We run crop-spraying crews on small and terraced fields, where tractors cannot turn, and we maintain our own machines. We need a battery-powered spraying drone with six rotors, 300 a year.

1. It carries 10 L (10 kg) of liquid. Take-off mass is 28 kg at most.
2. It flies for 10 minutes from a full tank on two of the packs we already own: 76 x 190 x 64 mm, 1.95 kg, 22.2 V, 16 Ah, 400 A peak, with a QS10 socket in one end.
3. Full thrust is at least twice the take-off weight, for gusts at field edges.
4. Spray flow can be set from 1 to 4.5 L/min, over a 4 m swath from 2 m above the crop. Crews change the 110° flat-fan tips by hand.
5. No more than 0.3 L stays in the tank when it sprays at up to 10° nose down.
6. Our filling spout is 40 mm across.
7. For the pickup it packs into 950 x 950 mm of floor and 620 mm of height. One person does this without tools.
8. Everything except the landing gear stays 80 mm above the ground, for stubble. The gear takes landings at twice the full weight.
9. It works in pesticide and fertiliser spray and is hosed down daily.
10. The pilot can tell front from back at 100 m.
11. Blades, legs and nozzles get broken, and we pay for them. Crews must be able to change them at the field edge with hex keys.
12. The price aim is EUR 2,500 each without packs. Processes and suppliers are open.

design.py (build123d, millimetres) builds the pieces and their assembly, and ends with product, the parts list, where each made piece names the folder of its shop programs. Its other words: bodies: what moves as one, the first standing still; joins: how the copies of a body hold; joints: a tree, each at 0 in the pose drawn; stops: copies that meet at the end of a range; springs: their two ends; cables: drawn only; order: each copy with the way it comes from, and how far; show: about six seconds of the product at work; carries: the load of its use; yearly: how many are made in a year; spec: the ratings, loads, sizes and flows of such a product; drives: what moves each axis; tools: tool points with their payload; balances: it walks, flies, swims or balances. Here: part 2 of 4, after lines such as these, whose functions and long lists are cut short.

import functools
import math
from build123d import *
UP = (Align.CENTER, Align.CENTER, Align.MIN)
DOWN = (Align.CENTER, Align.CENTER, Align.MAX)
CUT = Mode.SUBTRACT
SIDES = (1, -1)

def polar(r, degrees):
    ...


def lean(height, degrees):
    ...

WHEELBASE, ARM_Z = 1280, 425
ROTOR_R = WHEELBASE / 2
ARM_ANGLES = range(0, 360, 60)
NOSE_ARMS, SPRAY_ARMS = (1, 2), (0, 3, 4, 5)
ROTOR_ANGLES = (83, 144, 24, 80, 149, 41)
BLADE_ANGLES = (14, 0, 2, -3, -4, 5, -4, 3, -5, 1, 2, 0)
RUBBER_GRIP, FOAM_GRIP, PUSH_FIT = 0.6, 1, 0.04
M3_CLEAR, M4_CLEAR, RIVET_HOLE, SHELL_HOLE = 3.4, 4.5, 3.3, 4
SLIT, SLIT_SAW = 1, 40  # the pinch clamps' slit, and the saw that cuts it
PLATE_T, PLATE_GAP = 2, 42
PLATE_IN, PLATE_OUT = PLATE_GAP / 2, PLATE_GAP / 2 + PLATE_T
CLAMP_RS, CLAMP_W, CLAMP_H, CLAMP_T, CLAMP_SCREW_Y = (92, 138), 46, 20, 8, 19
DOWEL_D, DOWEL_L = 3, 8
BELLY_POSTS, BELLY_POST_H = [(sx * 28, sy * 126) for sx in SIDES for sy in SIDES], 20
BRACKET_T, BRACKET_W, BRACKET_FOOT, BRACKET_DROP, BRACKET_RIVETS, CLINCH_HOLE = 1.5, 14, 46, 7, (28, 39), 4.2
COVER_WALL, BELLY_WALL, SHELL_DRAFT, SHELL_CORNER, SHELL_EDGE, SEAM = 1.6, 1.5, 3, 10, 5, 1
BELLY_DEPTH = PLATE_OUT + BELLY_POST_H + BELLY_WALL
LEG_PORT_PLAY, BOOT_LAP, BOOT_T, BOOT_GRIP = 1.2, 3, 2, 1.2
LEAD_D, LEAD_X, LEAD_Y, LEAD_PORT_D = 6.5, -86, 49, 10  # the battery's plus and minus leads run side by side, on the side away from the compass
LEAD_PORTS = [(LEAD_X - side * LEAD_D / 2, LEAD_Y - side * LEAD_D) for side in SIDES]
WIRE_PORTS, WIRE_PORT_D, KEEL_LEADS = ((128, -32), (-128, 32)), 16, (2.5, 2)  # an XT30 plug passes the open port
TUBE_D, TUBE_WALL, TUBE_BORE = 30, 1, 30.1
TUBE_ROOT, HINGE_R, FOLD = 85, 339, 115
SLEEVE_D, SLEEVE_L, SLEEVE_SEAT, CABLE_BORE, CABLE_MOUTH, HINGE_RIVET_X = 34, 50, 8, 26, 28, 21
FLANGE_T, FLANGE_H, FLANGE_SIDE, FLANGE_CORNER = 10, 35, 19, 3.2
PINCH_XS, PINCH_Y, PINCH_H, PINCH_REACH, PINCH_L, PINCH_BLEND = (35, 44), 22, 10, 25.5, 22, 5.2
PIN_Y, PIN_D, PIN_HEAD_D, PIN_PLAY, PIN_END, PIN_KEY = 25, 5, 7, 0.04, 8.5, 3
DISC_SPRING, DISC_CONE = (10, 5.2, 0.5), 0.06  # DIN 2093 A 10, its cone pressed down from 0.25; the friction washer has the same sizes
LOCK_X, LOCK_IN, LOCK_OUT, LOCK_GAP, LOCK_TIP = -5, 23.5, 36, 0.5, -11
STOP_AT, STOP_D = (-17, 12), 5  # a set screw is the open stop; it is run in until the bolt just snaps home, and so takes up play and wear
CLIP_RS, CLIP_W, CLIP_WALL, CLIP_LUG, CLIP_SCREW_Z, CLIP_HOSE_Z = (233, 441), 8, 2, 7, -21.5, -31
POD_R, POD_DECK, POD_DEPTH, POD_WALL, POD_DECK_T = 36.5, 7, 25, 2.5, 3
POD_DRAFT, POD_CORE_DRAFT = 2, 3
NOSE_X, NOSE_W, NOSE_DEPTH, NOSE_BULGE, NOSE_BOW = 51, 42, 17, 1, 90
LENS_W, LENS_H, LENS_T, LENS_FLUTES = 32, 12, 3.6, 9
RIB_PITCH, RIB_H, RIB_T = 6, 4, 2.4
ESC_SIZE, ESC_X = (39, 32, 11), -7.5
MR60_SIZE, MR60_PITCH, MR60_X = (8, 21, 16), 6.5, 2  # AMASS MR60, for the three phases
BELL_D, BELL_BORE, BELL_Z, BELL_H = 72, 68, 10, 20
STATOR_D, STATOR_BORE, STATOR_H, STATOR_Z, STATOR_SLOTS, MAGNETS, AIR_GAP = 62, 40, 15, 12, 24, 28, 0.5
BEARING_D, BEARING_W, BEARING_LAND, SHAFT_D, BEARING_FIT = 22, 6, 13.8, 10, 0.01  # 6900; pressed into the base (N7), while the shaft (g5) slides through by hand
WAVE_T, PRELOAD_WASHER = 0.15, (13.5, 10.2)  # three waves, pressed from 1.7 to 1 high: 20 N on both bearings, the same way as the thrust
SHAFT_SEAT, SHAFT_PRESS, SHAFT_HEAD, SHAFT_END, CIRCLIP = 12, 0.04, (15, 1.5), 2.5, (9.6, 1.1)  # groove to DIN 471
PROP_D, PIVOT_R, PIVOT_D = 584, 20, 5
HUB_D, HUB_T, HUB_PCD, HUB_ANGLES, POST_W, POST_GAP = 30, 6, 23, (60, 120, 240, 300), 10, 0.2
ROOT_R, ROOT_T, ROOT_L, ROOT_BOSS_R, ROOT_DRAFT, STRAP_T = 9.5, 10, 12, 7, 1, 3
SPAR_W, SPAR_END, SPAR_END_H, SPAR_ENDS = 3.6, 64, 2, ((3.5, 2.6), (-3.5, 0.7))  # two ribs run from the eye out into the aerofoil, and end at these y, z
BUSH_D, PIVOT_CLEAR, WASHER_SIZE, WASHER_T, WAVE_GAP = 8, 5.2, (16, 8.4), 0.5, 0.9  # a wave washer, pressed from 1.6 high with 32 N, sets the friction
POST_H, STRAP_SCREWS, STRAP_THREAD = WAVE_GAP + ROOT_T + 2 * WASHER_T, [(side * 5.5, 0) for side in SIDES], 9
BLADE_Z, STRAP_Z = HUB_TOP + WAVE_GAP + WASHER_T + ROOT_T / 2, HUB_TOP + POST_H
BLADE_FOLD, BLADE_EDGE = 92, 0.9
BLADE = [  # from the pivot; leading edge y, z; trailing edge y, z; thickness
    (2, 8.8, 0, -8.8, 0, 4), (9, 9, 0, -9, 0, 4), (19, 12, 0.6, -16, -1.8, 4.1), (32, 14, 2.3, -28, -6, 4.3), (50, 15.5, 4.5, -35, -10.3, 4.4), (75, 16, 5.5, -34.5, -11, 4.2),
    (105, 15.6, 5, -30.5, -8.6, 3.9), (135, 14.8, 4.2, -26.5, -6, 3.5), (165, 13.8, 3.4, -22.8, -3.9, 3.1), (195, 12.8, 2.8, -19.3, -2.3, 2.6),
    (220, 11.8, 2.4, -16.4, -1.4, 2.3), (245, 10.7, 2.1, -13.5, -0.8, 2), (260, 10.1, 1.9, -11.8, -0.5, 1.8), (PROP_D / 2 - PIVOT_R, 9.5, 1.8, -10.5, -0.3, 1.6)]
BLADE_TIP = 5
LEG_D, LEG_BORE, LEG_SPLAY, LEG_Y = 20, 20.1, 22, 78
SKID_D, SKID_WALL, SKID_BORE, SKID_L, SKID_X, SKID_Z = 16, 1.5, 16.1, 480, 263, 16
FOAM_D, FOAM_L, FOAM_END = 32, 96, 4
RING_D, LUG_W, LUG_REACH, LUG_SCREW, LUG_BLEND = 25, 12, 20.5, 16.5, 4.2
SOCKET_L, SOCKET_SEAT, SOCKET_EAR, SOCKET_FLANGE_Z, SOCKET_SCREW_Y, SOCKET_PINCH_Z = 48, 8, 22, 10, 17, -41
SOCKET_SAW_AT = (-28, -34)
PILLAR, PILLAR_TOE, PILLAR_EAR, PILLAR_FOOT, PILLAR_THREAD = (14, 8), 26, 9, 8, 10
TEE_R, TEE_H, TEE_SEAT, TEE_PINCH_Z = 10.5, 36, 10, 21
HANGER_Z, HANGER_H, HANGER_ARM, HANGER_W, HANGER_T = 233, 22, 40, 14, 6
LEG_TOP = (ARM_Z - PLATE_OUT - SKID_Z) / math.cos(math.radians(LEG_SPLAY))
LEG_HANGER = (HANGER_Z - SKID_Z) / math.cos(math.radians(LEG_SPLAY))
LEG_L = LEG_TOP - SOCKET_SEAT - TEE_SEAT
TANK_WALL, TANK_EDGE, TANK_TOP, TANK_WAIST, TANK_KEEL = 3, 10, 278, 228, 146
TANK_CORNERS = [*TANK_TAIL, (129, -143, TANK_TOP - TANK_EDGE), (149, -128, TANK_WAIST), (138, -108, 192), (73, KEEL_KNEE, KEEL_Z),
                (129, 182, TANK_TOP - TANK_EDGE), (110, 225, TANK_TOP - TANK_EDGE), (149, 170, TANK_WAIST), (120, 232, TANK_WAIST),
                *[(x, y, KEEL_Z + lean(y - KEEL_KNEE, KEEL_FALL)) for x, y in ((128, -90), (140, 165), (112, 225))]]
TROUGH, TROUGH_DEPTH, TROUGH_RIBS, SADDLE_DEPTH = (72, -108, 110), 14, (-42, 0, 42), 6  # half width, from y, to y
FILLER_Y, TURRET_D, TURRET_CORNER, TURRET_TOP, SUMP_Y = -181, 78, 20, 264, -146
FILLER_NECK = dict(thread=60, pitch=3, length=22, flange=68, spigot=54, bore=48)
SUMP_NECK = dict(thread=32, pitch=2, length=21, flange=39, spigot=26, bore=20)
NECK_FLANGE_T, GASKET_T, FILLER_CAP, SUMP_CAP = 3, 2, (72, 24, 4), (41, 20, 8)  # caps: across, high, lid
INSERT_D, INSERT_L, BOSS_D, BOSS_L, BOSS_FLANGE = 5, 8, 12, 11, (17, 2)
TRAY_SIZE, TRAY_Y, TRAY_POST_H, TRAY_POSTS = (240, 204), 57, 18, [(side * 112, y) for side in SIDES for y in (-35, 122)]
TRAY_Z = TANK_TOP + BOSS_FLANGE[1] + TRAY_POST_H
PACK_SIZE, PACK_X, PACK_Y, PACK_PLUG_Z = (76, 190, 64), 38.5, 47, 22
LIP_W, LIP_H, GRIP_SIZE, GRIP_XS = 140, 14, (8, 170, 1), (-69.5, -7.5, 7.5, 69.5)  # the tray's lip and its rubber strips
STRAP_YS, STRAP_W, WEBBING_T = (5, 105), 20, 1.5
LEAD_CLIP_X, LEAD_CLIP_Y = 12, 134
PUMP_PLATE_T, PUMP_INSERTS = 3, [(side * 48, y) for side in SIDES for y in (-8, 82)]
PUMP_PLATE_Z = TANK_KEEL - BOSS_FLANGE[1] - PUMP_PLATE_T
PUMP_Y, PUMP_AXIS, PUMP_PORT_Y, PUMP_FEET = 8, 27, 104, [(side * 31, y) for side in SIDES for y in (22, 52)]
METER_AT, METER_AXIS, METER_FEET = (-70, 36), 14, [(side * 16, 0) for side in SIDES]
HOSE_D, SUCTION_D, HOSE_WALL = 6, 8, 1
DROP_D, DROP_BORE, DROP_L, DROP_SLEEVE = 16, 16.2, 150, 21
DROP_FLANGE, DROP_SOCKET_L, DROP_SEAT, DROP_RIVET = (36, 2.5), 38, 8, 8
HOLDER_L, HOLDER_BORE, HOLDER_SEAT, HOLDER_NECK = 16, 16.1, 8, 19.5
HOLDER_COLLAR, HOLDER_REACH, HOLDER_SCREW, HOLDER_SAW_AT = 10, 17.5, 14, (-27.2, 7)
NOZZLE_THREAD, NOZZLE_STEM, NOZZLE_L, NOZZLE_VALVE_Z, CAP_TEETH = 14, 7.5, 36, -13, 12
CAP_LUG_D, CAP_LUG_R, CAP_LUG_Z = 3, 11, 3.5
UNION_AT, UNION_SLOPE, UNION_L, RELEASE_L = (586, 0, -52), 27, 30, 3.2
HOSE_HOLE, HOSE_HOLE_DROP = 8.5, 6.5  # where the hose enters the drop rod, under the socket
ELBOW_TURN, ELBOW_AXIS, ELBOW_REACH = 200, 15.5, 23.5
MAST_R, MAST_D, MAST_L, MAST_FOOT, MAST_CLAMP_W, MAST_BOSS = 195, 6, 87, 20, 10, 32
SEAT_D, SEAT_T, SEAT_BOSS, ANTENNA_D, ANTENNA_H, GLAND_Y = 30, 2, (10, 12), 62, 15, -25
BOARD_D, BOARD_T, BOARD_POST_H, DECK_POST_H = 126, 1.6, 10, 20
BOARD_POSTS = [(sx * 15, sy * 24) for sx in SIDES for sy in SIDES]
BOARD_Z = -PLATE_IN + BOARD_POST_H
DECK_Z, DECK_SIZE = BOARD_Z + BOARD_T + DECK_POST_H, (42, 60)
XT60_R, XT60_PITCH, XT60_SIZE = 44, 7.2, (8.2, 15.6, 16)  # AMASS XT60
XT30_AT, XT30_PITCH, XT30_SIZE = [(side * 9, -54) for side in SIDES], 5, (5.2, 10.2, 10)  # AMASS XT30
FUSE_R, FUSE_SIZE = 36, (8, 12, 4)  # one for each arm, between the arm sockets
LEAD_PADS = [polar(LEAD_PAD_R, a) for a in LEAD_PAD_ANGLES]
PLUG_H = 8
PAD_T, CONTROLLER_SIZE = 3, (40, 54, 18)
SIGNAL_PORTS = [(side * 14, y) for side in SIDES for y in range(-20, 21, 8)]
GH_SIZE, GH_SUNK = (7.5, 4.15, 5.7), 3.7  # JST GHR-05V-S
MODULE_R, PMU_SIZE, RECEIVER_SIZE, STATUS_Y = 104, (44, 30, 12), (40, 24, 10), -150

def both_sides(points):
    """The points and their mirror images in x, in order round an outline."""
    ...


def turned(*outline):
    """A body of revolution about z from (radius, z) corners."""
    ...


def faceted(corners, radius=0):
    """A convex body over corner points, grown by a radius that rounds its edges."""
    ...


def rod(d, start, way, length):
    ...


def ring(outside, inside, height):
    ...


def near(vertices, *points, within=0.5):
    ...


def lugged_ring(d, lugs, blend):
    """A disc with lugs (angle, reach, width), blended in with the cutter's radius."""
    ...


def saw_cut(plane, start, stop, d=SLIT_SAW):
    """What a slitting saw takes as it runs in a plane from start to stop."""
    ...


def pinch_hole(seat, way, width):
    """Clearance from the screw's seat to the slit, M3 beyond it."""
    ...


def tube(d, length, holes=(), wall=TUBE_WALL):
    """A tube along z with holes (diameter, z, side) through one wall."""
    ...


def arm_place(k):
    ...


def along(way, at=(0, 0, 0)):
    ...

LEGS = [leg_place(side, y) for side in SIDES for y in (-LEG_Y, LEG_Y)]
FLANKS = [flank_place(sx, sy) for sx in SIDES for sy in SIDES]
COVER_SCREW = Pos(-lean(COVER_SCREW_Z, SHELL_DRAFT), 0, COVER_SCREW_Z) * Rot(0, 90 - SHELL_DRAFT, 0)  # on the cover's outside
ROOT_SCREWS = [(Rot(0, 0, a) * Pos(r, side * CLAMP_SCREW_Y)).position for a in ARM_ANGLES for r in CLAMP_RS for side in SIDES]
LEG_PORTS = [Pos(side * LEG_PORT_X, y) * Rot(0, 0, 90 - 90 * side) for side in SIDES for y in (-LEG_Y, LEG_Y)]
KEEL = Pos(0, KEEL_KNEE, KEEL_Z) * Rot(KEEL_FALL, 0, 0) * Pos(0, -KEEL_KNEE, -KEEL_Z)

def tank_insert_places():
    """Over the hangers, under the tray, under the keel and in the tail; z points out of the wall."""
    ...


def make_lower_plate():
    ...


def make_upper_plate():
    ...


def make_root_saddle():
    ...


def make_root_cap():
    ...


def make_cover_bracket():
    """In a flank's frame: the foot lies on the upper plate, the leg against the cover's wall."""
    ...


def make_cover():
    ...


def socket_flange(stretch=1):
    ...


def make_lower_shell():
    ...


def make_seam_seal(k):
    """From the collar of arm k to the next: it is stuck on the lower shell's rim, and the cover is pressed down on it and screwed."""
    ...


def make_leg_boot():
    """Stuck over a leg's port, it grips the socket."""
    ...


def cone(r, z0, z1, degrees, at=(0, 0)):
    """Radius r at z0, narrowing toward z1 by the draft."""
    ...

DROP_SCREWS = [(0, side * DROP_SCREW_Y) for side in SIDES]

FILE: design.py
def make_blade_strap():
    with BuildPart() as strap:
        with BuildSketch() as plan:
            Rectangle(2 * PIVOT_R, POST_W + 2)
            with GridLocations(2 * PIVOT_R, 0, 2, 1):
                Circle(ROOT_R - 0.5)
            fillet([v for v in plan.vertices() if abs(v.X) < PIVOT_R], 8)
            with GridLocations(2 * PIVOT_R, 0, 2, 1):
                Circle(PIVOT_CLEAR / 2, mode=CUT)
            with Locations(*STRAP_SCREWS):
                Circle(M3_CLEAR / 2, mode=CUT)
        extrude(amount=STRAP_T)
    return strap.part


def make_blade_bush():
    """The bolt clamps strap, bush and hub solid; the blade swings on the bush, and pulls 2.1 kN on it at full speed."""
    return ring(BUSH_D, PIVOT_CLEAR, POST_H)


def blade_line(row, offset):
    """Points from the leading to the trailing edge: on the camber line (0), the back (1) or the face (-1)."""
    x, y0, z0, y1, z1, thick = row
    camber = 0.035 * (y0 - y1) * min((x - BLADE[0][0]) / 30, 1)
    return [(x, y0 + (y1 - y0) * c, z0 + (z1 - z0) * c + 4 * camber * c * (1 - c) + offset * (BLADE_EDGE + (thick - BLADE_EDGE) * 2.6 * math.sqrt(c) * (1 - c)) / 2)
            for c in (0, 0.04, 0.14, 0.3, 0.5, 0.75, 1)]


def blade_section(row):
    back, face = blade_line(row, 1), blade_line(row, -1)
    steps = list(range(len(back)))
    return Wire([Edge.make_spline([Vector(p) for p in back], parameters=steps), Edge.make_line(back[-1], face[-1]),
                 Edge.make_spline([Vector(p) for p in face[::-1]], parameters=steps), Edge.make_line(face[0], back[0])])


def root_disc(r):
    flat = r - lean(ROOT_T / 2, ROOT_DRAFT)
    return turned((0, ROOT_T / 2), (flat, ROOT_T / 2), (r, 0), (flat, -ROOT_T / 2), (0, -ROOT_T / 2))


def blade_spar(side, end_y, end_z):
    """A rib on both faces, drafted from its middle."""
    rows = [(x, side * (ROOT_R - SPAR_W / 2), 0, ROOT_T / 2) for x in (0, ROOT_L)] + [(SPAR_END, end_y, end_z, SPAR_END_H / 2)]
    return faceted([(x, y + edge * (SPAR_W / 2 - lean(abs(rise), ROOT_DRAFT)), z + rise) for x, y, z, half in rows for edge in SIDES for rise in (-half, 0, half)])


@functools.cache
def make_blade_ccw():
    wing = Solid.make_loft([blade_section(row) for row in BLADE])
    tip, leading, _, trailing, _, _ = BLADE[-1]
    with BuildPart() as blade:
        add(wing)
        with BuildSketch() as plan:  # the rounded tip
            Polygon((0, -60), (tip - 0.2, trailing - 0.4), (tip - 0.2, leading + 0.4), (0, 40), align=None)
            fillet(plan.vertices().group_by(Axis.X)[-1], BLADE_TIP)
        extrude(amount=20, both=True, mode=Mode.INTERSECT)
        add([root_disc(ROOT_BOSS_R), root_disc(ROOT_R).split(Plane.YZ, Keep.BOTTOM), *[blade_spar(side, *end) for side, end in zip(SIDES, SPAR_ENDS)]])
        Cylinder(BUSH_D / 2 + 0.1, ROOT_T, mode=CUT)
    return blade.part


def make_blade_cw():
    other = make_blade_ccw()
    with BuildPart() as blade:
        add(other)
        mirror(about=Plane.XZ, mode=Mode.REPLACE)
    return blade.part


# ======== Landing gear
def make_leg_socket():
    """Its top is cut off level with the lower plate."""
    section = lugged_ring(RING_D, [(180, LUG_REACH, LUG_W)], LUG_BLEND)
    top, flange = Plane(Rot(0, LEG_SPLAY, 0)), socket_flange()
    with BuildPart() as socket:
        with BuildSketch(Plane.XY.offset(-SOCKET_L)):
            add(section)
        extrude(amount=SOCKET_L - SOCKET_FLANGE_Z)
        with BuildSketch(Plane.XY.offset(-SOCKET_FLANGE_Z)):
            add(flange)
        extrude(amount=2 * SOCKET_FLANGE_Z)
        split(bisect_by=top, keep=Keep.BOTTOM)
        add(rod(LEG_BORE, (0, 0, -SOCKET_SEAT), (0, 0, -1), SOCKET_L), mode=CUT)
        add(saw_cut(Plane.XZ, (SOCKET_SAW_AT[0], -2 * SOCKET_L), SOCKET_SAW_AT), mode=CUT)
        add(pinch_hole((-LUG_SCREW, LUG_W / 2, SOCKET_PINCH_Z), (0, -1, 0), LUG_W), mode=CUT)
        add([rod(4, (0, side * SOCKET_SCREW_Y, 0), -top.z_dir, 2 * SOCKET_FLANGE_Z) for side in SIDES], mode=CUT)
    return socket.part


def make_leg_pillar():
    """Bolted to the socket through the lower plate, it shares the leg's splay moment between both plates, edge on."""
    with BuildPart() as pillar:
        with BuildSketch() as foot:
            SlotCenterToCenter(2 * SOCKET_SCREW_Y, PILLAR_EAR, rotation=90)
            SlotOverall(PILLAR_TOE, PILLAR[1])
            fillet([v for v in foot.vertices() if math.hypot(v.X, v.Y) < PILLAR_EAR], LUG_BLEND)
            with GridLocations(0, 2 * SOCKET_SCREW_Y, 1, 2):
                Circle(M4_CLEAR / 2, mode=CUT)
        extrude(amount=PILLAR_FOOT)
        with BuildSketch():
            SlotOverall(*PILLAR)
        extrude(amount=PLATE_GAP)
        with Locations((0, 0, PLATE_GAP)):
            Cylinder(2, PILLAR_THREAD, align=DOWN, mode=CUT)
            Cylinder(1.65, PILLAR_THREAD + 2, align=DOWN, mode=CUT)
    return pillar.part


def make_leg():
    return tube(LEG_D, LEG_L)


def make_tank_hanger():
    """A pinch ring on the leg, with an arm under the tank's ledge."""
    collar = lugged_ring(RING_D, [(0, LUG_REACH, LUG_W)], LUG_BLEND)
    foot = lugged_ring(RING_D, [(0, LUG_REACH, LUG_W), (180, HANGER_ARM + HANGER_W / 2, HANGER_W)], LUG_BLEND)
    with BuildPart() as hanger:
        extrude(collar, amount=HANGER_H)
        extrude(foot, amount=HANGER_T)
        Cylinder(LEG_BORE / 2, HANGER_H, align=UP, mode=CUT)
        with Locations((-HANGER_ARM, 0)):
            Cylinder(M4_CLEAR / 2, HANGER_T, align=UP, mode=CUT)
        Box(LUG_REACH, SLIT, HANGER_H, align=(Align.MIN, Align.CENTER, Align.MIN), mode=CUT)
        add(pinch_hole((LUG_SCREW, LUG_W / 2, HANGER_H / 2), (0, -1, 0), LUG_W), mode=CUT)
    return hanger.part


def make_skid_tee():
    """One slit runs through both bores, so that two screws pinch the leg and the skid."""
    section = lugged_ring(RING_D, [(90, LUG_REACH, LUG_W), (270, LUG_REACH, LUG_W)], LUG_BLEND)
    with BuildPart() as tee:
        with BuildSketch(Plane.XZ):
            Circle(TEE_R)
            Polygon(*both_sides([polar(TEE_R, -9), (RING_D / 2, RING_D / 2 - 1), (RING_D / 2, RING_D / 2)]), align=None)
        extrude(amount=LUG_REACH, both=True)
        with BuildSketch(Plane.XY.offset(RING_D / 2)):
            add(section)
        extrude(amount=TEE_H - RING_D / 2)
        add([rod(LEG_BORE, (0, 0, TEE_SEAT), (0, 0, 1), TEE_H), rod(SKID_BORE, (0, -LUG_REACH, 0), (0, 1, 0), 2 * LUG_REACH)], mode=CUT)
        Box(SLIT, 2 * LUG_REACH, TEE_H, align=UP, mode=CUT)
        for side in SIDES:
            add(pinch_hole((LUG_W / 2, side * LUG_SCREW, TEE_PINCH_Z), (-1, 0, 0), LUG_W), mode=CUT)
    return tee.part


def make_skid():
    return tube(SKID_D, SKID_L, wall=SKID_WALL)


def make_foam_sleeve():
    return ring(FOAM_D, SKID_D - FOAM_GRIP, FOAM_L)


# ======== Tank
@functools.cache
def tank_body(inset=0):
    hull = faceted(both_sides(TANK_CORNERS), TANK_EDGE - inset)
    half, y0, y1 = TROUGH
    floor, r = TANK_TOP - TROUGH_DEPTH, 7
    trough = faceted(both_sides([(half + 3, y0 - 2, TANK_TOP + 5), (half + 3, y1 + 2, TANK_TOP + 5), (half - 8, y0 + 4, floor + r), (half - 8, y1 - 4, floor + r)]), r + inset)
    saddle = faceted(both_sides([(x, y, z + r) for x, z in ((half - 2, TANK_TOP), (half - 10, TANK_TOP - SADDLE_DEPTH)) for y in (y0 + 10, FILLER_Y)]), r + inset)  # between the tail's two shoulders
    ribs = [faceted([(x + dx, y, z) for dx, z in ((-1, floor - 1), (1, floor - 1), (-14, floor - 16), (14, floor - 16)) for y in (y0 - 12, y1 + 12)], 6 - inset) for x in TROUGH_RIBS]
    notches = [faceted([(sx * x, sy * LEG_Y + k * w, z) for x, w, z in ((128, 15, 290), (175, 19, 290), (146, 12, 254), (175, 16, 250)) for k in SIDES], 6 + inset) for sx in SIDES for sy in SIDES]
    ledges = [faceted([(leg * Pos(x, k * w, LEG_HANGER + z)).position for x, w, z in ((-HANGER_ARM - 9, 11, -6), (0, 13, -6), (-HANGER_ARM - 34, 15, -80), (0, 17, -80)) for k in SIDES], 6 + inset) for leg in LEGS]
    scoop = cone(TURRET_D / 2 + 15 + inset, TANK_TOP + 10, TURRET_TOP - inset, 12, (0, FILLER_Y))
    with BuildPart() as turret:
        with BuildSketch(Plane.XY.offset(TANK_WAIST)):
            with Locations((0, FILLER_Y)):
                RectangleRounded(TURRET_D - 2 * inset, TURRET_D - 2 * inset, TURRET_CORNER - inset)
        extrude(amount=TURRET_TOP - TANK_WAIST - inset, taper=2)
        fillet(turret.faces().sort_by(Axis.Z)[-1].edges(), 3.5 - inset)
    with BuildPart() as body:
        add([hull, turret.part])
        add([trough.cut(*ribs), saddle, *notches, *ledges, scoop.fillet(4 + inset, scoop.faces().sort_by(Axis.Z)[0].edges())], mode=CUT)
    return body.part


def make_tank():
    outside, inside = tank_body(), tank_body(TANK_WALL)
    with BuildPart() as tank:
        add(outside)
        add(inside, mode=CUT)
        with Locations(*tank_insert_places()):
            Cylinder(BOSS_D / 2 + 0.1, 4 * TANK_WALL, mode=CUT)
        for y, z, neck in ((FILLER_Y, TURRET_TOP, FILLER_NECK), (SUMP_Y, TANK_KEEL, SUMP_NECK)):
            with Locations((0, y, z)):
                Cylinder(neck["spigot"] / 2 + 0.1, 4 * TANK_WALL, mode=CUT)
    return tank.part


def tank_neck(thread, pitch, length, flange, spigot, bore):
    """A threaded neck that is spin-welded on by its flange."""
    r, relief = thread / 2, thread / 2 - 0.7 * pitch
    return turned((bore / 2, -TANK_WALL), (spigot / 2, -TANK_WALL), (spigot / 2, 0), (flange / 2, 0), (flange / 2, NECK_FLANGE_T), (relief, NECK_FLANGE_T), (relief, NECK_FLANGE_T + 2 * pitch),
                  (r, NECK_FLANGE_T + 2 * pitch), (r, length - 0.7 * pitch), (relief, length), (bore / 2, length))


def make_filler_neck():
    return tank_neck(**FILLER_NECK)


def make_sump_neck():
    return tank_neck(**SUMP_NECK)


def make_insert_boss():
    """Spin-welded on by its flange, and closed toward the liquid, so that no screw pierces the wall."""
    (flange, thick), r, bore = BOSS_FLANGE, BOSS_D / 2, INSERT_D / 2
    return turned((bore, thick), (flange / 2, thick), (flange / 2, 0), (r, 0), (r, -BOSS_L), (0, -BOSS_L), (0, -INSERT_L), (bore, -INSERT_L))


STRAP_X = PACK_X + PACK_SIZE[0] / 2
TRAY_TAIL, LIP_Y = TRAY_Y - TRAY_SIZE[1] / 2, PACK_Y - PACK_SIZE[1] / 2
LEAD_CLIP_PLACE = Pos(LEAD_X, LEAD_CLIP_Y) * Rot(0, 0, 180)


def tray_outline():
    with BuildSketch() as outline:
        with Locations((0, TRAY_Y)):
            RectangleRounded(*TRAY_SIZE, 8)
            with GridLocations(2 * PACK_X, 58, 2, 3):
                RectangleRounded(54, 46, 8, mode=CUT)
        with Locations(*TRAY_POSTS):
            Circle(M4_CLEAR / 2, mode=CUT)
        with Locations(LEAD_CLIP_PLACE * Pos(LEAD_CLIP_X, 0)):
            Circle(M3_CLEAR / 2, mode=CUT)
        with Locations(*[(side * (STRAP_X + 1), y) for side in SIDES for y in STRAP_YS]):
            RectangleRounded(4, STRAP_W + 4, 1.5, mode=CUT)
        with Locations((0, 44)):
            with GridLocations(200, 64, 2, 2):
                RectangleRounded(20, 52, 8, mode=CUT)
    return outline.sketch


def make_battery_tray():
    outline = tray_outline()
    with BuildPart() as tray:
        extrude(outline, amount=PLATE_T)
        with BuildSketch(Plane.YZ) as lip:  # the packs are pushed home and plugged against this lip
            Polygon((TRAY_TAIL, 0), (TRAY_TAIL, PLATE_T), (LIP_Y, PLATE_T), (LIP_Y, LIP_H), (LIP_Y - PLATE_T, LIP_H), (LIP_Y - PLATE_T, 0), align=None)
            fillet(near(lip.vertices(), (LIP_Y, PLATE_T)), PLATE_T)
            fillet(near(lip.vertices(), (LIP_Y - PLATE_T, 0)), 2 * PLATE_T)
        extrude(amount=LIP_W / 2, both=True)
    return tray.part


PUMP_SCREWS = [(x, PUMP_Y + y) for x, y in PUMP_FEET] + [(METER_AT[0] + x, METER_AT[1] + y) for x, y in METER_FEET]


def make_pump_bracket():
    with BuildPart() as bracket:
        with BuildSketch() as plan:
            Polygon((56, -16), (56, 90), (-56, 90), (-56, 48), (-93, 48), (-93, 24), (-56, 24), (-56, -16), align=None)
            fillet(plan.vertices(), 6)
            with Locations((0, 37)):
                RectangleRounded(44, 80, 10, mode=CUT)
            with Locations(*PUMP_INSERTS):
                Circle(M4_CLEAR / 2, mode=CUT)
            with Locations(*PUMP_SCREWS):
                Circle(1.5, mode=CUT)
        extrude(amount=PUMP_PLATE_T)
    return bracket.part


# ======== Drop rods and antenna mast
def make_drop_socket():
    (flange, thick), r, bore = DROP_FLANGE, DROP_SLEEVE / 2, DROP_BORE / 2
    with BuildPart() as socket:
        add(turned((5, 0), (flange / 2, 0), (flange / 2, -thick), (r, -thick), (r, 0.5 - DROP_SOCKET_L), (r - 0.5, -DROP_SOCKET_L), (bore + 0.4, -DROP_SOCKET_L), (bore, 0.4 - DROP_SOCKET_L), (bore, -DROP_SEAT), (5, -DROP_SEAT)))
        with Locations(*DROP_SCREWS):
            Cylinder(M3_CLEAR / 2, thick, align=DOWN, mode=CUT)
        add(rod(RIVET_HOLE, (0, 0, DROP_RIVET - DROP_SOCKET_L), (-1, 0, 0), DROP_SLEEVE), mode=CUT)
    return socket.part


DROP_BARE = DROP_L + DROP_SEAT - DROP_SOCKET_L  # from the rod's lower end to the socket
DROP_RIVET_Z = DROP_BARE + DROP_RIVET
DROP_HOLES = [(RIVET_HOLE, DROP_RIVET_Z, -1), (HOSE_HOLE, DROP_BARE - HOSE_HOLE_DROP, -1)]
HOLDER_SCREW_AT = (-HOLDER_SCREW, PINCH_H / 2, HOLDER_L - HOLDER_COLLAR / 2)


def make_drop_rod():
    return tube(DROP_D, DROP_L, DROP_HOLES)


def make_nozzle_holder():
    """A pinch collar: with its nozzle screwed tight, it is turned on the rod until the fan lies across the line of flight, and clamped."""
    section = lugged_ring(DROP_SLEEVE, [(180, HOLDER_REACH, PINCH_H)], FLANGE_CORNER)
    with BuildPart() as holder:
        with BuildSketch(Plane.XY.offset(HOLDER_L)):
            add(section)
        extrude(amount=-HOLDER_COLLAR)
        with Locations((0, 0, HOLDER_L)):
            Cylinder(HOLDER_NECK / 2, HOLDER_L + HOLDER_SEAT, align=DOWN)
        Cylinder(HOLDER_BORE / 2, HOLDER_L, align=UP, mode=CUT)
        Cylinder(NOZZLE_THREAD / 2, HOLDER_SEAT, align=DOWN, mode=CUT)
        add(saw_cut(Plane.XZ, (HOLDER_SAW_AT[0], 3 * HOLDER_L), HOLDER_SAW_AT), mode=CUT)
        add(pinch_hole(HOLDER_SCREW_AT, (0, -1, 0), PINCH_H), mode=CUT)
    return holder.part


def make_mast_clamp():
    section = lugged_ring(SLEEVE_D, [(180, PINCH_REACH, PINCH_H), (90, MAST_BOSS, MAST_CLAMP_W)], PINCH_BLEND)
    with BuildPart() as clamp:
        with BuildSketch(Plane.YZ):
            add(section)
            Circle(TUBE_BORE / 2, mode=CUT)
            Rectangle(PINCH_REACH, SLIT, align=(Align.MAX, Align.CENTER), mode=CUT)
        extrude(amount=MAST_CLAMP_W / 2, both=True)
        add([*pinch_hole((0, -PINCH_Y, PINCH_H / 2), (0, 0, -1), PINCH_H), rod(MAST_D + 0.1, (0, 0, MAST_FOOT), (0, 0, 1), MAST_BOSS)], mode=CUT)
    return clamp.part


def make_mast():
    return turned((0, 0), (MAST_D / 2, 0), (MAST_D / 2, MAST_L), (0, MAST_L))


def make_antenna_seat():
    (boss, deep), bore = SEAT_BOSS, MAST_D / 2 + 0.05
    return turned((0, 0), (bore, 0), (bore, 1 - deep), (boss / 2 - 0.5, 1 - deep), (boss / 2, 1.5 - deep), (boss / 2, 1), (SEAT_D / 2, 1), (SEAT_D / 2, 1 + SEAT_T), (0, 1 + SEAT_T))


# ======== Electronics
XT60_PLACES = [Rot(0, 0, a) * Pos(XT60_R, 0) for a in ARM_ANGLES]
XT30_PLACES = [Pos(x, y) * Rot(0, 0, -90) for x, y in XT30_AT]
FUSE_PLACES = [Rot(0, 0, a + 30) * Pos(FUSE_R, 0) for a in ARM_ANGLES]
XT60_PIN, XT30_PIN, LEAD_HOLE = 4.5, 1.8, 4.5


def make_power_board():
    with BuildPart() as board:
        with BuildSketch():
            Circle(BOARD_D / 2)
            with Locations(*BOARD_POSTS):
                Circle(1.6, mode=CUT)
            for places, pitch, pin in ((XT60_PLACES, XT60_PITCH, XT60_PIN), (XT30_PLACES, XT30_PITCH, XT30_PIN)):
                with Locations(*places):
                    with GridLocations(0, pitch, 1, 2):
                        Circle(pin / 2, mode=CUT)
            with Locations(*LEAD_PADS):
                Circle(LEAD_HOLE / 2, mode=CUT)
        extrude(amount=BOARD_T)
    return board.part


def make_controller_deck():
    with BuildPart() as deck:
        with BuildSketch():
            RectangleRounded(*DECK_SIZE, 6)
            with Locations(*BOARD_POSTS):
                Circle(M3_CLEAR / 2, mode=CUT)
        extrude(amount=PLATE_T)
    return deck.part


def make_controller_pad():
    with BuildPart() as pad:
        with BuildSketch():
            RectangleRounded(36, 38, 4)
        extrude(amount=PAD_T)
    return pad.part


# ======== Bought parts
SCREW_HEADS = {"ISO4762": {3: (5.5, 3, 2.5), 4: (7, 4, 3)}, "ISO7380": {3: (5.7, 1.65, 2), 5: (9.5, 2.75, 3)}}  # across, high, key


@functools.cache
def make_screw(kind, d, length):
    across, high, key = SCREW_HEADS[kind][d]
    edge = [(across / 2, 0.2 * high), (0.42 * across, 0.6 * high), (0.26 * across, high)] if kind == "ISO7380" else [(across / 2, high - 0.3), (across / 2 - 0.3, high)]
    with BuildPart() as screw:
        add(turned((0, -length), (d / 2 - 0.35, -length), (d / 2, 0.35 - length), (d / 2, 0), (across / 2, 0), *edge, (0, high)))
        with BuildSketch(Plane.XY.offset(high)):
            RegularPolygon(key / 2, 6, major_radius=False)
        extrude(amount=-0.6 * high, mode=CUT)
    return screw.part


def make_lock_nut(d=3):  # ISO 10511
    across, steel, high = {3: (5.5, 2.4, 4), 5: (8, 4.7, 6.2)}[d]
    with BuildPart() as nut:
        with BuildSketch():
            RegularPolygon(across / 2, 6, major_radius=False)
        extrude(amount=steel)
        Cone(across / 2 - 0.05, 0.4 * across, high, align=UP)
        Cylinder(d / 2, high, align=UP, mode=CUT)
    return nut.part


def make_stop_screw():  # ISO 4026
    r = STOP_D / 2
    with BuildPart() as screw:
        add(turned((0, 0), (r, 0), (r, 0.6 - FLANGE_T), (r - 0.6, -FLANGE_T), (0, -FLANGE_T)))
        with BuildSketch():
            RegularPolygon(r / 2, 6, major_radius=False)
        extrude(amount=-3, mode=CUT)
    return screw.part


def make_disc_spring():
    outer, inner, thick = DISC_SPRING[0] / 2, DISC_SPRING[1] / 2, DISC_SPRING[2]
    return turned((inner, DISC_CONE), (outer, 0), (outer, thick), (inner, thick + DISC_CONE))

def bearing_track(r):
    return [(r, 0), *[(r - deep, BEARING_W / 2 + z) for deep, z in ((0, -1.2), (0.6, -0.6), (0.6, 0.6), (0, 1.2))], (r, BEARING_W)]


def make_bearing_inner_ring():
    return turned((SHAFT_D / 2, 0), *bearing_track(BEARING_LAND / 2), (SHAFT_D / 2, BEARING_W))


def make_bearing_outer_ring():
    return turned((BEARING_D / 2, 0), *bearing_track(BEARING_LAND / 2 + 0.05), (BEARING_D / 2, BEARING_W))


def make_wave_washer(outside, inside, high):
    rise = high - WAVE_T
    rims = [Edge.make_spline([Vector(*polar(d / 2, a), rise * math.sin(math.radians(1.5 * a)) ** 2) for a in range(0, 360, 10)], periodic=True) for d in (inside, outside)]
    with BuildPart() as washer:
        extrude(Face.make_surface_from_curves(*rims), amount=WAVE_T, dir=(0, 0, 1))
    return washer.part


def make_blind_rivet(grip):
    return turned((0, 0.4), (1, 0.4), (1, 1.3), (2.2, 1.05), (3.35, 0.45), (3.35, 0), (1.6, 0), (1.6, -grip), (2.3, -grip - 0.5), (2.3, -grip - 1.5), (1.5, -grip - 3.2), (0, -grip - 3.2))


def make_standoff(d, length, stud=0):
    with BuildPart() as standoff:
        with BuildSketch():
            RegularPolygon(SCREW_HEADS["ISO4762"][d][0] / 2, 6, major_radius=False)
        extrude(amount=length)
        with Locations((0, 0, length)):
            Cylinder(d / 2, 10 if stud else length, align=DOWN, mode=CUT)
        if stud:
            Cylinder(d / 2, stud, align=DOWN)
    return standoff.part


def make_clinch_nut():
    return turned((1.5, -0.9), (CLINCH_HOLE / 2, -0.9), (CLINCH_HOLE / 2, 0), (3.15, 0), (3.15, 1.5), (1.5, 1.5))


def make_circlip():
    inner = CIRCLIP[0] / 2
    with BuildPart() as clip:
        with BuildSketch():
            with Locations((0, 0.35)):
                Circle(inner + 1.45)
            with Locations((-2.7, -5.6), (2.7, -5.6)):
                Circle(1.7)
                Circle(0.7, mode=CUT)
            Circle(inner, mode=CUT)
            Rectangle(2.4, 10, align=(Align.CENTER, Align.MAX), mode=CUT)
        extrude(amount=1)
    return clip.part


def make_grommet(hole, bore, wall=BELLY_WALL):
    r, lip = hole / 2, hole / 2 + 2
    return turned((bore / 2, -1.5), (lip, -1.5), (lip, 0), (r, 0), (r, wall), (lip, wall), (lip, wall + 1.5), (bore / 2, wall + 1.5))


def make_pierced_grommet(d, leads):
    """A blind grommet, pierced for leads that it grips."""
    blind = make_grommet(WIRE_PORT_D, 0)
    with BuildPart() as grommet:
        add(blind)
        with Locations(*leads):
            Cylinder(d / 2, WIRE_PORT_D, mode=CUT)
    return grommet.part


def make_grip_strip():
    with BuildPart() as strip:
        Box(*GRIP_SIZE, align=UP)
    return strip.part


def make_tank_insert():
    return turned((2, 0), (INSERT_D / 2, 0), (INSERT_D / 2, -INSERT_L), (2, -INSERT_L))


def make_skid_plug():
    bore = (SKID_D + PUSH_FIT) / 2 - SKID_WALL
    return turned((0, 6), (6.5, 6), (SKID_D / 2 + 0.5, 4), (SKID_D / 2 + 0.5, 0), (bore, 0), (bore, -12), (bore - 1.5, -12), (bore - 1.5, 2), (0, 2))


def make_stator():
    """Laminations with a coil on each tooth."""
    with BuildPart() as stator:
        with BuildSketch():
            Circle(STATOR_D / 2)
            with PolarLocations(STATOR_D / 2, STATOR_SLOTS, 180 / STATOR_SLOTS):
                Rectangle(16, 1.4, mode=CUT)
            Circle(STATOR_BORE / 2, mode=CUT)
        extrude(amount=STATOR_H)
        with BuildSketch(Plane.XY.offset(-2.2)):
            with PolarLocations(STATOR_D / 2 - 4.5, STATOR_SLOTS):
                Rectangle(6, 4.2)
        extrude(amount=STATOR_H + 4.4)
    return stator.part


def make_magnet_ring():
    with BuildPart() as rotor:
        add(ring(BELL_D, BELL_BORE, BELL_H))
        with BuildSketch(Plane.XY.offset(STATOR_Z - BELL_Z)):
            with PolarLocations(STATOR_D / 2 + AIR_GAP, MAGNETS):
                Rectangle(3, 5.6, align=(Align.MIN, Align.CENTER))
        extrude(amount=STATOR_H - 0.2)
    return rotor.part


def make_case(size, corner=3):
    with BuildPart() as case:
        with BuildSketch():
            RectangleRounded(*size[:2], corner)
        extrude(amount=size[2])
        chamfer(case.faces().sort_by(Axis.Z)[-1].edges(), 0.8)
    return case.part


def make_lamp_module():
    with BuildPart() as lamp:
        Box(1.6, 26, 9, align=(Align.MAX, Align.CENTER, Align.CENTER))
        with Locations(*[(-1.6, y, 0) for y in (-8, 0, 8)]):
            Box(1.4, 5, 5, align=(Align.MAX, Align.CENTER, Align.CENTER))
    return lamp.part


def make_flight_controller():
    with BuildPart() as controller:
        add(make_case(CONTROLLER_SIZE))
        with Locations(*[(x, y, CONTROLLER_SIZE[2]) for x, y in SIGNAL_PORTS]):
            Box(*GH_SIZE[:2], GH_SUNK, align=DOWN, mode=CUT)
    return controller.part


def make_signal_plug():
    with BuildPart() as plug:
        Box(GH_SIZE[0] + PUSH_FIT, GH_SIZE[1] + PUSH_FIT, GH_SIZE[2], align=UP)
    return plug.part


def keyed_outline(size, wall=0):
    """The power connectors' outline: two cut corners key it."""
    with BuildSketch() as outline:
        Rectangle(size[0] - 2 * wall, size[1] - 2 * wall)
        chamfer(outline.vertices().group_by(Axis.Y)[0], (size[0] - 2 * wall) / 3.5)
    return outline.sketch


def make_arm_fuse():
    with BuildPart() as fuse:
        Box(*FUSE_SIZE, align=UP)
    return fuse.part


def make_power_socket(size):
    outside, mouth = keyed_outline(size), keyed_outline(size, 0.8)
    with BuildPart() as socket:
        extrude(outside, amount=size[2])
        extrude(Pos(0, 0, size[2]) * mouth, amount=-size[2] / 2, mode=CUT)
    return socket.part


def make_power_plug(size):
    outside, nose = keyed_outline(size), keyed_outline(size, 0.8 - PUSH_FIT / 2)
    with BuildPart() as plug:
        extrude(outside, amount=PLUG_H)
        extrude(nose, amount=0.5 - size[2] / 2)
    return plug.part


QS10_SIZE, QS10_PITCH = (15, 33, 22), 17  # QS10-S


def make_battery():
    mouth = keyed_outline(QS10_SIZE, 0.8)
    with BuildPart() as pack:
        Box(*PACK_SIZE, align=UP)
        fillet(pack.edges(), 4)
        extrude(Pos(0, PACK_SIZE[1] / 2, PACK_PLUG_Z) * Rot(-90, 0, 90) * mouth, amount=11, dir=(0, -1, 0), mode=CUT)
    return pack.part


def make_battery_strap():
    """A loop round both packs and the tray, with its buckle."""
    high = PACK_SIZE[2] + GRIP_SIZE[2] + PLATE_T
    with BuildPart() as strap:
        with BuildSketch(Plane.XZ) as loop:
            with Locations((0, high / 2)):
                RectangleRounded(2 * (STRAP_X + WEBBING_T), high + 2 * WEBBING_T, 2)
                RectangleRounded(2 * STRAP_X, high, 0.5, mode=CUT)
            with Locations((STRAP_X + WEBBING_T, high / 2)):
                Rectangle(3, 14, align=(Align.MIN, Align.CENTER))
        extrude(amount=STRAP_W / 2, both=True)
    return strap.part


def make_lead_clip():
    """A P-clip round both leads, which run along y."""
    outer = LEAD_D / 2 + 1
    with BuildPart() as clip:
        with BuildSketch(Plane.XZ):
            Rectangle(LEAD_CLIP_X + 4.5, 2, align=(Align.MIN, Align.MIN))
            with Locations((0, outer)):
                SlotCenterToCenter(LEAD_D, 2 * outer)
                SlotCenterToCenter(LEAD_D, LEAD_D, mode=CUT)
        extrude(amount=4.5, both=True)
        with Locations((LEAD_CLIP_X, 0)):
            Cylinder(M3_CLEAR / 2, 2, align=UP, mode=CUT)
    return clip.part


def make_antenna():
    r = ANTENNA_D / 2
    with BuildPart() as antenna:
        with BuildSketch(Plane.XZ) as section:
            Polygon((0, 0), (r - 3, 0), (r, 3), (r, 8), (r - 8, ANTENNA_H - 1), (r - 8, ANTENNA_H - 2), (r - 9.5, ANTENNA_H - 2), (r - 9.5, ANTENNA_H - 0.5), (0, ANTENNA_H), align=None)
            fillet(near(section.vertices(), (r, 3), (r, 8)), 4)
        revolve(axis=Axis.Z)
        with Locations((0, GLAND_Y)):  # the lead's gland
            Cylinder(2.75, 6)
    return antenna.part


def screw_cap(size, neck):
    """Drawn on its neck's rim, open toward -z; the gasket lies under its lid."""
    across, high, lid = size
    with BuildPart() as cap:
        with Locations((0, 0, GASKET_T + lid)):
            Cylinder(across / 2, high, align=DOWN)
        fillet(cap.faces().sort_by(Axis.Z)[-1].edges(), 3)
        with Locations((0, 0, GASKET_T)):
            Cylinder(neck["thread"] / 2, high, align=DOWN, mode=CUT)
    return cap.part


def make_filler_cap():
    across, high, lid = FILLER_CAP
    with BuildPart() as cap:
        add(screw_cap(FILLER_CAP, FILLER_NECK))
        with Locations((0, 0, GASKET_T + lid)):
            with PolarLocations(across / 2 + 1.8, 20):
                Cylinder(2.5, high - 5, align=DOWN, mode=CUT)
        Cylinder(0.75, high, align=UP, mode=CUT)  # the vent
    return cap.part


G14 = (13.16, 1.337)  # G1/4: diameter, pitch


def make_sump_cap():
    with BuildPart() as cap:
        add(screw_cap(SUMP_CAP, SUMP_NECK))
        Cylinder(G14[0] / 2, SUMP_CAP[1], align=UP, mode=CUT)
    return cap.part


def make_strainer():
    """A mesh thimble that stands in the sump neck and draws from its very bottom; its moulded rim is the cap's gasket."""
    r, rim, high = SUMP_NECK["bore"] / 2 - 3, SUMP_NECK["thread"] / 2 - 0.5, SUMP_NECK["length"] + 12
    with BuildPart() as strainer:
        add(turned((r - 1.5, GASKET_T + 0.3), (rim, GASKET_T + 0.3), (rim, 0), (r, 0), (r, -high), (0, -high), (0, 1 - high), (r - 1.5, 1 - high)))
        with Locations((0, 0, -high / 2)):
            for turn in (0, 90):
                Box(30, 5, high - 4, rotation=(0, 0, turn), mode=CUT)
    return strainer.part


def push_port(hose, start, way, length):
    """A push-in port's barrel, and its bore."""
    return rod(hose + 7, start, way, length), rod(hose, start, way, length)


def make_elbow():
    barrel, bore = push_port(SUCTION_D, (0, 0, ELBOW_AXIS), (1, 0, 0), ELBOW_REACH)
    with BuildPart() as elbow:
        with BuildSketch():
            RegularPolygon(8.5, 6, major_radius=False)
        extrude(amount=5.5)
        Cylinder(G14[0] / 2, 7, align=DOWN)
        Cylinder(7.2, ELBOW_AXIS, align=UP)
        with Locations((0, 0, ELBOW_AXIS)):
            Sphere(7.8)
        add(barrel)
        add([bore, rod(SUCTION_D + 2, (ELBOW_REACH, 0, ELBOW_AXIS), (-1, 0, 0), 4), rod(6, (0, 0, -7), (0, 0, 1), ELBOW_AXIS + 9)], mode=CUT)
    return elbow.part


def make_release_collar(hose):
    r = hose / 2
    return turned((r, -4), (r + 1 + PUSH_FIT / 2, -4), (r + 1 + PUSH_FIT / 2, 1.2), (r + 3.2, 1.2), (r + 3.2, RELEASE_L), (r, RELEASE_L))


def make_union():
    r, end = HOSE_D / 2, UNION_L / 2
    half = [(r + 2, 3), (r + 3.2, 5), (r + 3.2, end), (r + 1, end), (r + 1, end - 4), (r, end - 4)]
    return turned(*half, *[(x, -z) for x, z in half[::-1]])


TEE_REACH = 18


def make_hose_tee(stem=False):
    """The run lies along y. The inlet, along -z, is a third push-in port, or a stem that plugs into one."""
    run, branch = push_port(HOSE_D, (0, -TEE_REACH, 0), (0, 1, 0), 2 * TEE_REACH), push_port(HOSE_D, (0, 0, 0), (0, 0, -1), 2 * TEE_REACH)
    with BuildPart() as tee:
        add([run[0], rod(HOSE_D + 6, (0, 0, 0), (0, 0, -1), TEE_REACH + 2)])
        if stem:
            Cylinder((SUCTION_D + PUSH_FIT) / 2, 2 * TEE_REACH, align=DOWN)
        add([run[1], branch[1]], mode=CUT)
    return tee.part


def make_nozzle_body():
    """Its threaded stem holds a push-in port, whose collet and O-ring let the hose swivel; the anti-drip valve stands out toward -x."""
    z, stem = NOZZLE_VALVE_Z, NOZZLE_THREAD / 2
    with BuildPart() as body:
        add(turned((0, NOZZLE_STEM), (stem, NOZZLE_STEM), (stem, -3), (8.5, -3), (8.5, -19), (6, -21), (6, -28), (11, -28), (11, -31), (9, -31), (9, -NOZZLE_L - 6), (0, -NOZZLE_L - 6)))
        with BuildSketch():
            RegularPolygon(11, 6, major_radius=False)
        extrude(amount=-3)
        with Locations((0, 0, -28)):  # webs
            with PolarLocations(4.2, 4, 45):
                Box(8, 1.6, 9, align=UP)
        add(rod(CAP_LUG_D, (0, -CAP_LUG_R, -NOZZLE_L - CAP_LUG_Z), (0, 1, 0), 2 * CAP_LUG_R))  # the cap's bayonet lugs
        add([rod(15, (10, 0, z), (-1, 0, 0), 23), rod(27, (-13, 0, z), (-1, 0, 0), 13), rod(17, (-26, 0, z), (-1, 0, 0), 10)])
        add([rod(4, (-15, y, z + dz), (-1, 0, 0), 11) for y, dz in (polar(13, a) for a in range(0, 360, 45))])
        add([rod(d, (0, 0, NOZZLE_STEM), (0, 0, -1), deep) for d, deep in ((HOSE_D + 2, 4), (HOSE_D, 12), (4, 2 * NOZZLE_L))], mode=CUT)
    return body.part


def make_nozzle_cap():
    with BuildPart() as cap:
        add(turned((9, 3), (13, 3), (13.5, 2), (13.5, -9), (11, -15), (7, -17), (4, -17), (4, -10), (7.5, -10), (7.5, -6), (9, -6)))
        with BuildSketch(Plane.YZ):  # wings for the quarter turn
            Polygon((12, 2), (17.5, 0), (17.5, -12), (11, -14), align=None)
            mirror(about=Plane.YZ)
        extrude(amount=1.3, both=True)
        with Locations((0, 0, 3)):  # the toothed rim
            with PolarLocations(10, CAP_TEETH):
                Box(3, 3.4, 3, align=DOWN, mode=CUT)
        with Locations((0, 0, -CAP_LUG_Z)):  # the lugs come down two ways, and turn into this groove
            Cylinder(CAP_LUG_R + 0.3, CAP_LUG_D, mode=CUT)
            Box(2 * CAP_LUG_R + 0.4, CAP_LUG_D + 0.4, CAP_LUG_Z + 3, align=UP, mode=CUT)
    return cap.part


def make_nozzle_tip():
    with BuildPart() as tip:
        add(turned((2, -6), (7.4, -6), (7.4, -10), (3.9, -10), (3.9, -19), (3, -20), (0.6, -20), (0.6, -17), (2, -16)))
        with Locations((0, 0, -20)):  # the slot spreads the fan along x; the round tip is turned to suit before its cap is locked
            Box(10, 1.4, 1.6, align=UP, mode=CUT)
    return tip.part


def make_pump():
    """Hanging from z = 0: the motor's can toward -y, the diaphragm head and its ports toward +y."""
    z, port = -PUMP_AXIS, PUMP_PORT_Y - PUMP_Y
    with BuildPart() as pump:
        with BuildSketch():
            with Locations((0, 37)):
                RectangleRounded(72, 42, 5)
            with Locations(*PUMP_FEET):
                Circle(M3_CLEAR / 2, mode=CUT)
        extrude(amount=-3)
        add(rod(50, (0, 0, z), (0, 1, 0), 70))
        with BuildSketch(Plane.XZ.offset(-70)):
            with Locations((0, z)):
                RectangleRounded(50, 50, 9)
        extrude(amount=-40)
        add([rod(34, (0, 110, z), (0, 1, 0), 13), rod(13, (-38, port, z), (1, 0, 0), 76)])
        add([rod(SUCTION_D, (-38, port, z), (1, 0, 0), 76), rod(44, (0, 0, z), (0, 1, 0), 28), rod(6.1, (0, 28, z), (0, 1, 0), 40)], mode=CUT)
    return pump.part


def make_pump_rotor():
    return turned((0, 0.5), (21.5, 0.5), (21.5, 27.7), (3, 27.7), (3, 67), (0, 67))


def make_flow_meter():
    z = -METER_AXIS
    with BuildPart() as meter:
        with BuildSketch():
            SlotCenterToCenter(2 * METER_FEET[0][0], 9)
            with Locations(*METER_FEET):
                Circle(M3_CLEAR / 2, mode=CUT)
        extrude(amount=-3)
        Cylinder(12, 24, align=DOWN)
        add(rod(13, (0, -26, z), (0, 1, 0), 52))
        add(rod(SUCTION_D, (0, -26, z), (0, 1, 0), 52), mode=CUT)
    return meter.part


# ======== Where the copies stand
FLIP, ALONG_X = Rot(180, 0, 0), Rot(0, 90, 0)
CENTRE = Pos(0, 0, ARM_Z)
ARMS = [arm_place(k) for k in range(6)]
HINGES = [arm * Pos(HINGE_R, 0, 0) for arm in ARMS]
PODS = [arm * Pos(ROTOR_R, 0, 0) for arm in ARMS]
ROTORS = [pod * Rot(0, 0, turn - a) for pod, turn, a in zip(PODS, ROTOR_ANGLES, ARM_ANGLES)]
PIVOTS = [rotor * Rot(0, 0, turn) * Pos(PIVOT_R, 0, 0) for rotor in ROTORS for turn in (0, 180)]
PINS = [hinge * Pos(0, PIN_Y, 0) for hinge in HINGES]
LOCKS = [hinge * Pos(LOCK_X, -LOCK_IN, 0) * Rot(90, 0, 0) for hinge in HINGES]
CLIPS = [ARMS[k] * Pos(r, 0, 0) * Rot(90, 90, 0) for k in SPRAY_ARMS for r in CLIP_RS]
DROPS = [PODS[k] * Pos(0, 0, -POD_DEPTH - RIB_H) for k in SPRAY_ARMS]
ROD_ENDS = [drop * Pos(0, 0, -DROP_SEAT - DROP_L) for drop in DROPS]
HOLDERS = [Pos(end.position) * Rot(0, 0, 0 if end.position.X > 0 else 180) for end in ROD_ENDS]
NOZZLES = [end * Pos(0, 0, -HOLDER_SEAT) for end in ROD_ENDS]
TIPS = [holder * Pos(0, 0, -HOLDER_SEAT - NOZZLE_L) for holder in HOLDERS]  # all four fans lie across the line of flight
UNIONS = [ARMS[k] * Pos(UNION_AT) * Rot(0, 90 + UNION_SLOPE, 0) for k in SPRAY_ARMS]
SOCKETS = [leg * Pos(0, 0, LEG_TOP) for leg in LEGS]
HANGERS = [leg * Pos(0, 0, LEG_HANGER - BOSS_FLANGE[1] - HANGER_T) for leg in LEGS]
SKIDS = [along((0, 1, 0), (side * SKID_X, 0, SKID_Z)) for side in SIDES]
FOAM_YS = (FOAM_END - SKID_L / 2, -FOAM_L / 2, SKID_L / 2 - FOAM_END - FOAM_L)
INSERTS = tank_insert_places()
FILLER, SUMP = Pos(0, FILLER_Y, TURRET_TOP), Pos(0, SUMP_Y, TANK_KEEL) * FLIP
FILLER_RIM, SUMP_RIM = FILLER * Pos(0, 0, FILLER_NECK["length"]), SUMP * Pos(0, 0, SUMP_NECK["length"])
ELBOW = SUMP_RIM * Pos(0, 0, GASKET_T + SUMP_CAP[2]) * Rot(0, 0, -ELBOW_TURN)
PUMP_PLATE = KEEL * Pos(0, 0, PUMP_PLATE_Z)
PUMP, METER = PUMP_PLATE * Pos(0, PUMP_Y), PUMP_PLATE * Pos(METER_AT)
MAIN_TEE = KEEL * Pos(62, PUMP_PORT_Y, PUMP_PLATE_Z - PUMP_AXIS) * Rot(0, 90, 0)
SIDE_TEES = [Pos(side * 150, -30, 348) for side in SIDES]
PACKS = [Pos(side * PACK_X, PACK_Y, TRAY_Z + PLATE_T + GRIP_SIZE[2]) for side in SIDES]
PACK_PLUGS = [pack * Pos(0, PACK_SIZE[1] / 2, PACK_PLUG_Z) * Rot(-90, 0, 90) for pack in PACKS]
LEAD_CLIP = Pos(0, 0, TRAY_Z + PLATE_T) * LEAD_CLIP_PLACE
MAST = ARMS[0] * Pos(MAST_R, 0, 0)
ANTENNA = MAST * Pos(0, 0, MAST_FOOT + MAST_L + 1 + SEAT_T)
BELLY_FLOOR = CENTRE * Pos(0, 0, -BELLY_DEPTH)
BOARD_TOP = CENTRE * Pos(0, 0, BOARD_Z + BOARD_T)
CONTROLLER = CENTRE * Pos(0, 0, DECK_Z + PLATE_T + PAD_T)
SIGNAL_PLUGS = [CONTROLLER * Pos(x, y, CONTROLLER_SIZE[2] - GH_SUNK) for x, y in SIGNAL_PORTS]
PMU, RECEIVER = CENTRE * Pos(0, -MODULE_R, PLATE_OUT), CENTRE * Pos(0, MODULE_R, PLATE_OUT)
STATUS = BELLY_FLOOR * Pos(0, STATUS_Y, 0) * FLIP
NOSE_WALL = Pos(NOSE_X - POD_WALL, 0, 0) * Rot(0, POD_CORE_DRAFT, 0)  # its inner face
LAMP = NOSE_WALL * Pos(-4.2, 0, -LENS_H / 2) * Rot(0, 0, 180)
ESC_BACK, ESC_FRONT, ESC_TOP = ESC_X - ESC_SIZE[0] / 2, ESC_X + ESC_SIZE[0] / 2, POD_WALL - POD_DEPTH + ESC_SIZE[2]
PHASE_SOCKET = Plane(origin=(MR60_X, ESC_SIZE[1] / 2, ESC_TOP + MR60_SIZE[0] / 2), x_dir=(0, 0, 1), z_dir=(0, -1, 0)).location
BLADES = [pivot * Pos(0, 0, BLADE_Z) * Rot(0, 0, angle) for pivot, angle in zip(PIVOTS, BLADE_ANGLES)]
WORLD, PUMP_Z = Location(), PUMP_PLATE_Z - PUMP_AXIS


# ======== Hoses, polyurethane
def on(place, *points):
    return [(place * Pos(*point)).position for point in points]


def rounded(corners, bend):
    """Where the straights and the bends of a run meet: (corner's number, point, heading)."""
    ways = [(b - a).normalized() for a, b in zip(corners, corners[1:])]
    stations = [(0, corners[0], ways[0])]
    for i, (before, after) in enumerate(zip(ways, ways[1:]), 1):
        reach = lean(bend, before.get_angle(after) / 2)
        stations += [(i, corners[i] - before * reach, before), (i, corners[i] + after * reach, after)]
    return [*stations, (len(ways), corners[-1], ways[-1])]


def hose(d, corners, bend=0):
    stations = rounded(corners, bend)
    with BuildPart() as piece:
        with BuildLine() as path:
            for (i, a, heading), (j, b, _) in zip(stations, stations[1:]):
                TangentArc(a, b, tangent=heading) if i == j else Line(a, b)
        with BuildSketch(Plane(origin=corners[0], z_dir=stations[0][2])):
            Circle((d + PUSH_FIT) / 2)
            Circle(d / 2 - HOSE_WALL, mode=CUT)
        sweep(path=path.line)
    return piece.part


def make_suction_hose():
    return hose(SUCTION_D, [*on(ELBOW, (10, 0, ELBOW_AXIS), (90, 0, ELBOW_AXIS)), *on(WORLD, (-135, -130, 114)), *on(KEEL, (-112, -60, 124)), *on(METER, (0, -58, -METER_AXIS), (0, -14, -METER_AXIS))], 42)


def make_pump_inlet_hose():
    return hose(SUCTION_D, [*on(METER, (0, 14, -METER_AXIS), (0, 34, -METER_AXIS)), *on(KEEL, (METER_AT[0], PUMP_PORT_Y, PUMP_Z), (-26, PUMP_PORT_Y, PUMP_Z))], 3 * SUCTION_D)


def make_right_riser():
    return hose(HOSE_D, [*on(MAIN_TEE, (0, -8, 0), (0, -70, 0)), *on(WORLD, (170, -20, 152), (170, -30, 250)), *on(SIDE_TEES[0], (0, 0, -45), (0, 0, -8))], 40)


def make_left_riser():
    return hose(HOSE_D, [*on(MAIN_TEE, (0, 8, 0), (0, 55, 0)), *on(KEEL, (-70, 155, 120)), *on(WORLD, (-170, -10, 156), (-170, -30, 250)), *on(SIDE_TEES[1], (0, 0, -45), (0, 0, -8))], 30)


def make_drop_hose():
    """On the first arm: from the union into the drop rod, and down its bore. It is fed on out of the holder, plugged into the nozzle in the open, and drawn back."""
    to_rod = (ROTOR_R + 3 - UNION_AT[0]) / math.cos(math.radians(UNION_SLOPE))
    return hose(HOSE_D, [*on(UNIONS[0], (0, 0, 3), (0, 0, to_rod)), *on(NOZZLES[0], (3, 0, 60), (0, 0, 30), (0, 0, -4))], 3 * HOSE_D)


if __name__ == "__main__":
    m3 = {length: make_screw("ISO4762", 3, length) for length in (8, 10, 12, 30)}
    m4 = {length: make_screw("ISO4762", 4, length) for length in (8, 10, 12, 20)}
    button = {length: make_screw("ISO7380", 3, length) for length in (6, 8, 10, 12)}

    def copies(piece, places):
        return [place * piece for place in places]

    assembly = Compound(children=[
        CENTRE * Pos(0, 0, -PLATE_OUT) * make_lower_plate(),  # Lower plate
        CENTRE * Pos(0, 0, PLATE_IN) * make_upper_plate(),  # Upper plate
        *copies(make_root_saddle(), [arm * Pos(r, 0, 0) for arm in ARMS for r in CLAMP_RS]),  # Root saddle
        *copies(make_root_cap(), [arm * Pos(r, 0, 0) * FLIP for arm in ARMS for r in CLAMP_RS]),  # Root cap
        *copies(turned((0, 0), (DOWEL_D / 2, 0), (DOWEL_D / 2, DOWEL_L), (0, DOWEL_L)), [arm * Pos(CLAMP_RS[0], 0, -PLATE_IN) for arm in ARMS]),  # Root dowel
        *copies(m3[8], [CENTRE * Pos(at) * Pos(0, 0, -PLATE_OUT) * FLIP for at in ROOT_SCREWS]),  # Saddle screw
        *copies(m3[30], [CENTRE * Pos(at) * Pos(0, 0, PLATE_OUT) for at in ROOT_SCREWS]),  # Root screw
        *copies(make_cover_bracket(), [CENTRE * flank for flank in FLANKS]),  # Cover bracket
        *copies(make_blind_rivet(PLATE_T + BRACKET_T), [CENTRE * flank * Pos(-x, 0, PLATE_OUT + BRACKET_T) for flank in FLANKS for x in BRACKET_RIVETS]),  # Bracket rivet
        *copies(make_clinch_nut(), [CENTRE * flank * COVER_SCREW * Pos(0, 0, -COVER_WALL - BRACKET_T) * FLIP for flank in FLANKS]),  # Cover nut
        *copies(button[6], [CENTRE * flank * COVER_SCREW for flank in FLANKS]),  # Cover screw
        CENTRE * make_cover(),  # Cover
        CENTRE * Rot(0, 180, 0) * make_lower_shell(),  # Lower shell
        *copies(make_standoff(3, BELLY_POST_H), [BELLY_FLOOR * Pos(x, y, BELLY_WALL) for x, y in BELLY_POSTS]),  # Shell standoff
        *copies(button[8], [CENTRE * Pos(x, y, -PLATE_IN) for x, y in BELLY_POSTS] + [BELLY_FLOOR * Pos(x, y) * FLIP for x, y in BELLY_POSTS]),  # Shell screw
        CENTRE * make_seam_seal(1),  # Nose seal
        CENTRE * make_seam_seal(4),  # Tail seal
        *copies(make_seam_seal(0), [CENTRE, CENTRE * Rot(0, 0, 180)]),  # Flank seal
        *copies(make_seam_seal(5), [CENTRE, CENTRE * Rot(0, 0, 180)]),  # Mirrored flank seal
        *copies(make_leg_boot(), [BELLY_FLOOR * port * Pos(0, 0, -BOOT_T) for port in LEG_PORTS]),  # Leg boot
        *copies(make_grommet(LEAD_PORT_D, LEAD_D), [BELLY_FLOOR * Pos(at) for at in LEAD_PORTS]),  # Lead grommet
        BELLY_FLOOR * Pos(WIRE_PORTS[0]) * make_pierced_grommet(3, [(0, 0)]),  # Antenna grommet
        BELLY_FLOOR * Pos(WIRE_PORTS[1]) * make_pierced_grommet(2, [(sx * KEEL_LEADS[0], sy * KEEL_LEADS[1]) for sx in SIDES for sy in SIDES]),  # Pump grommet
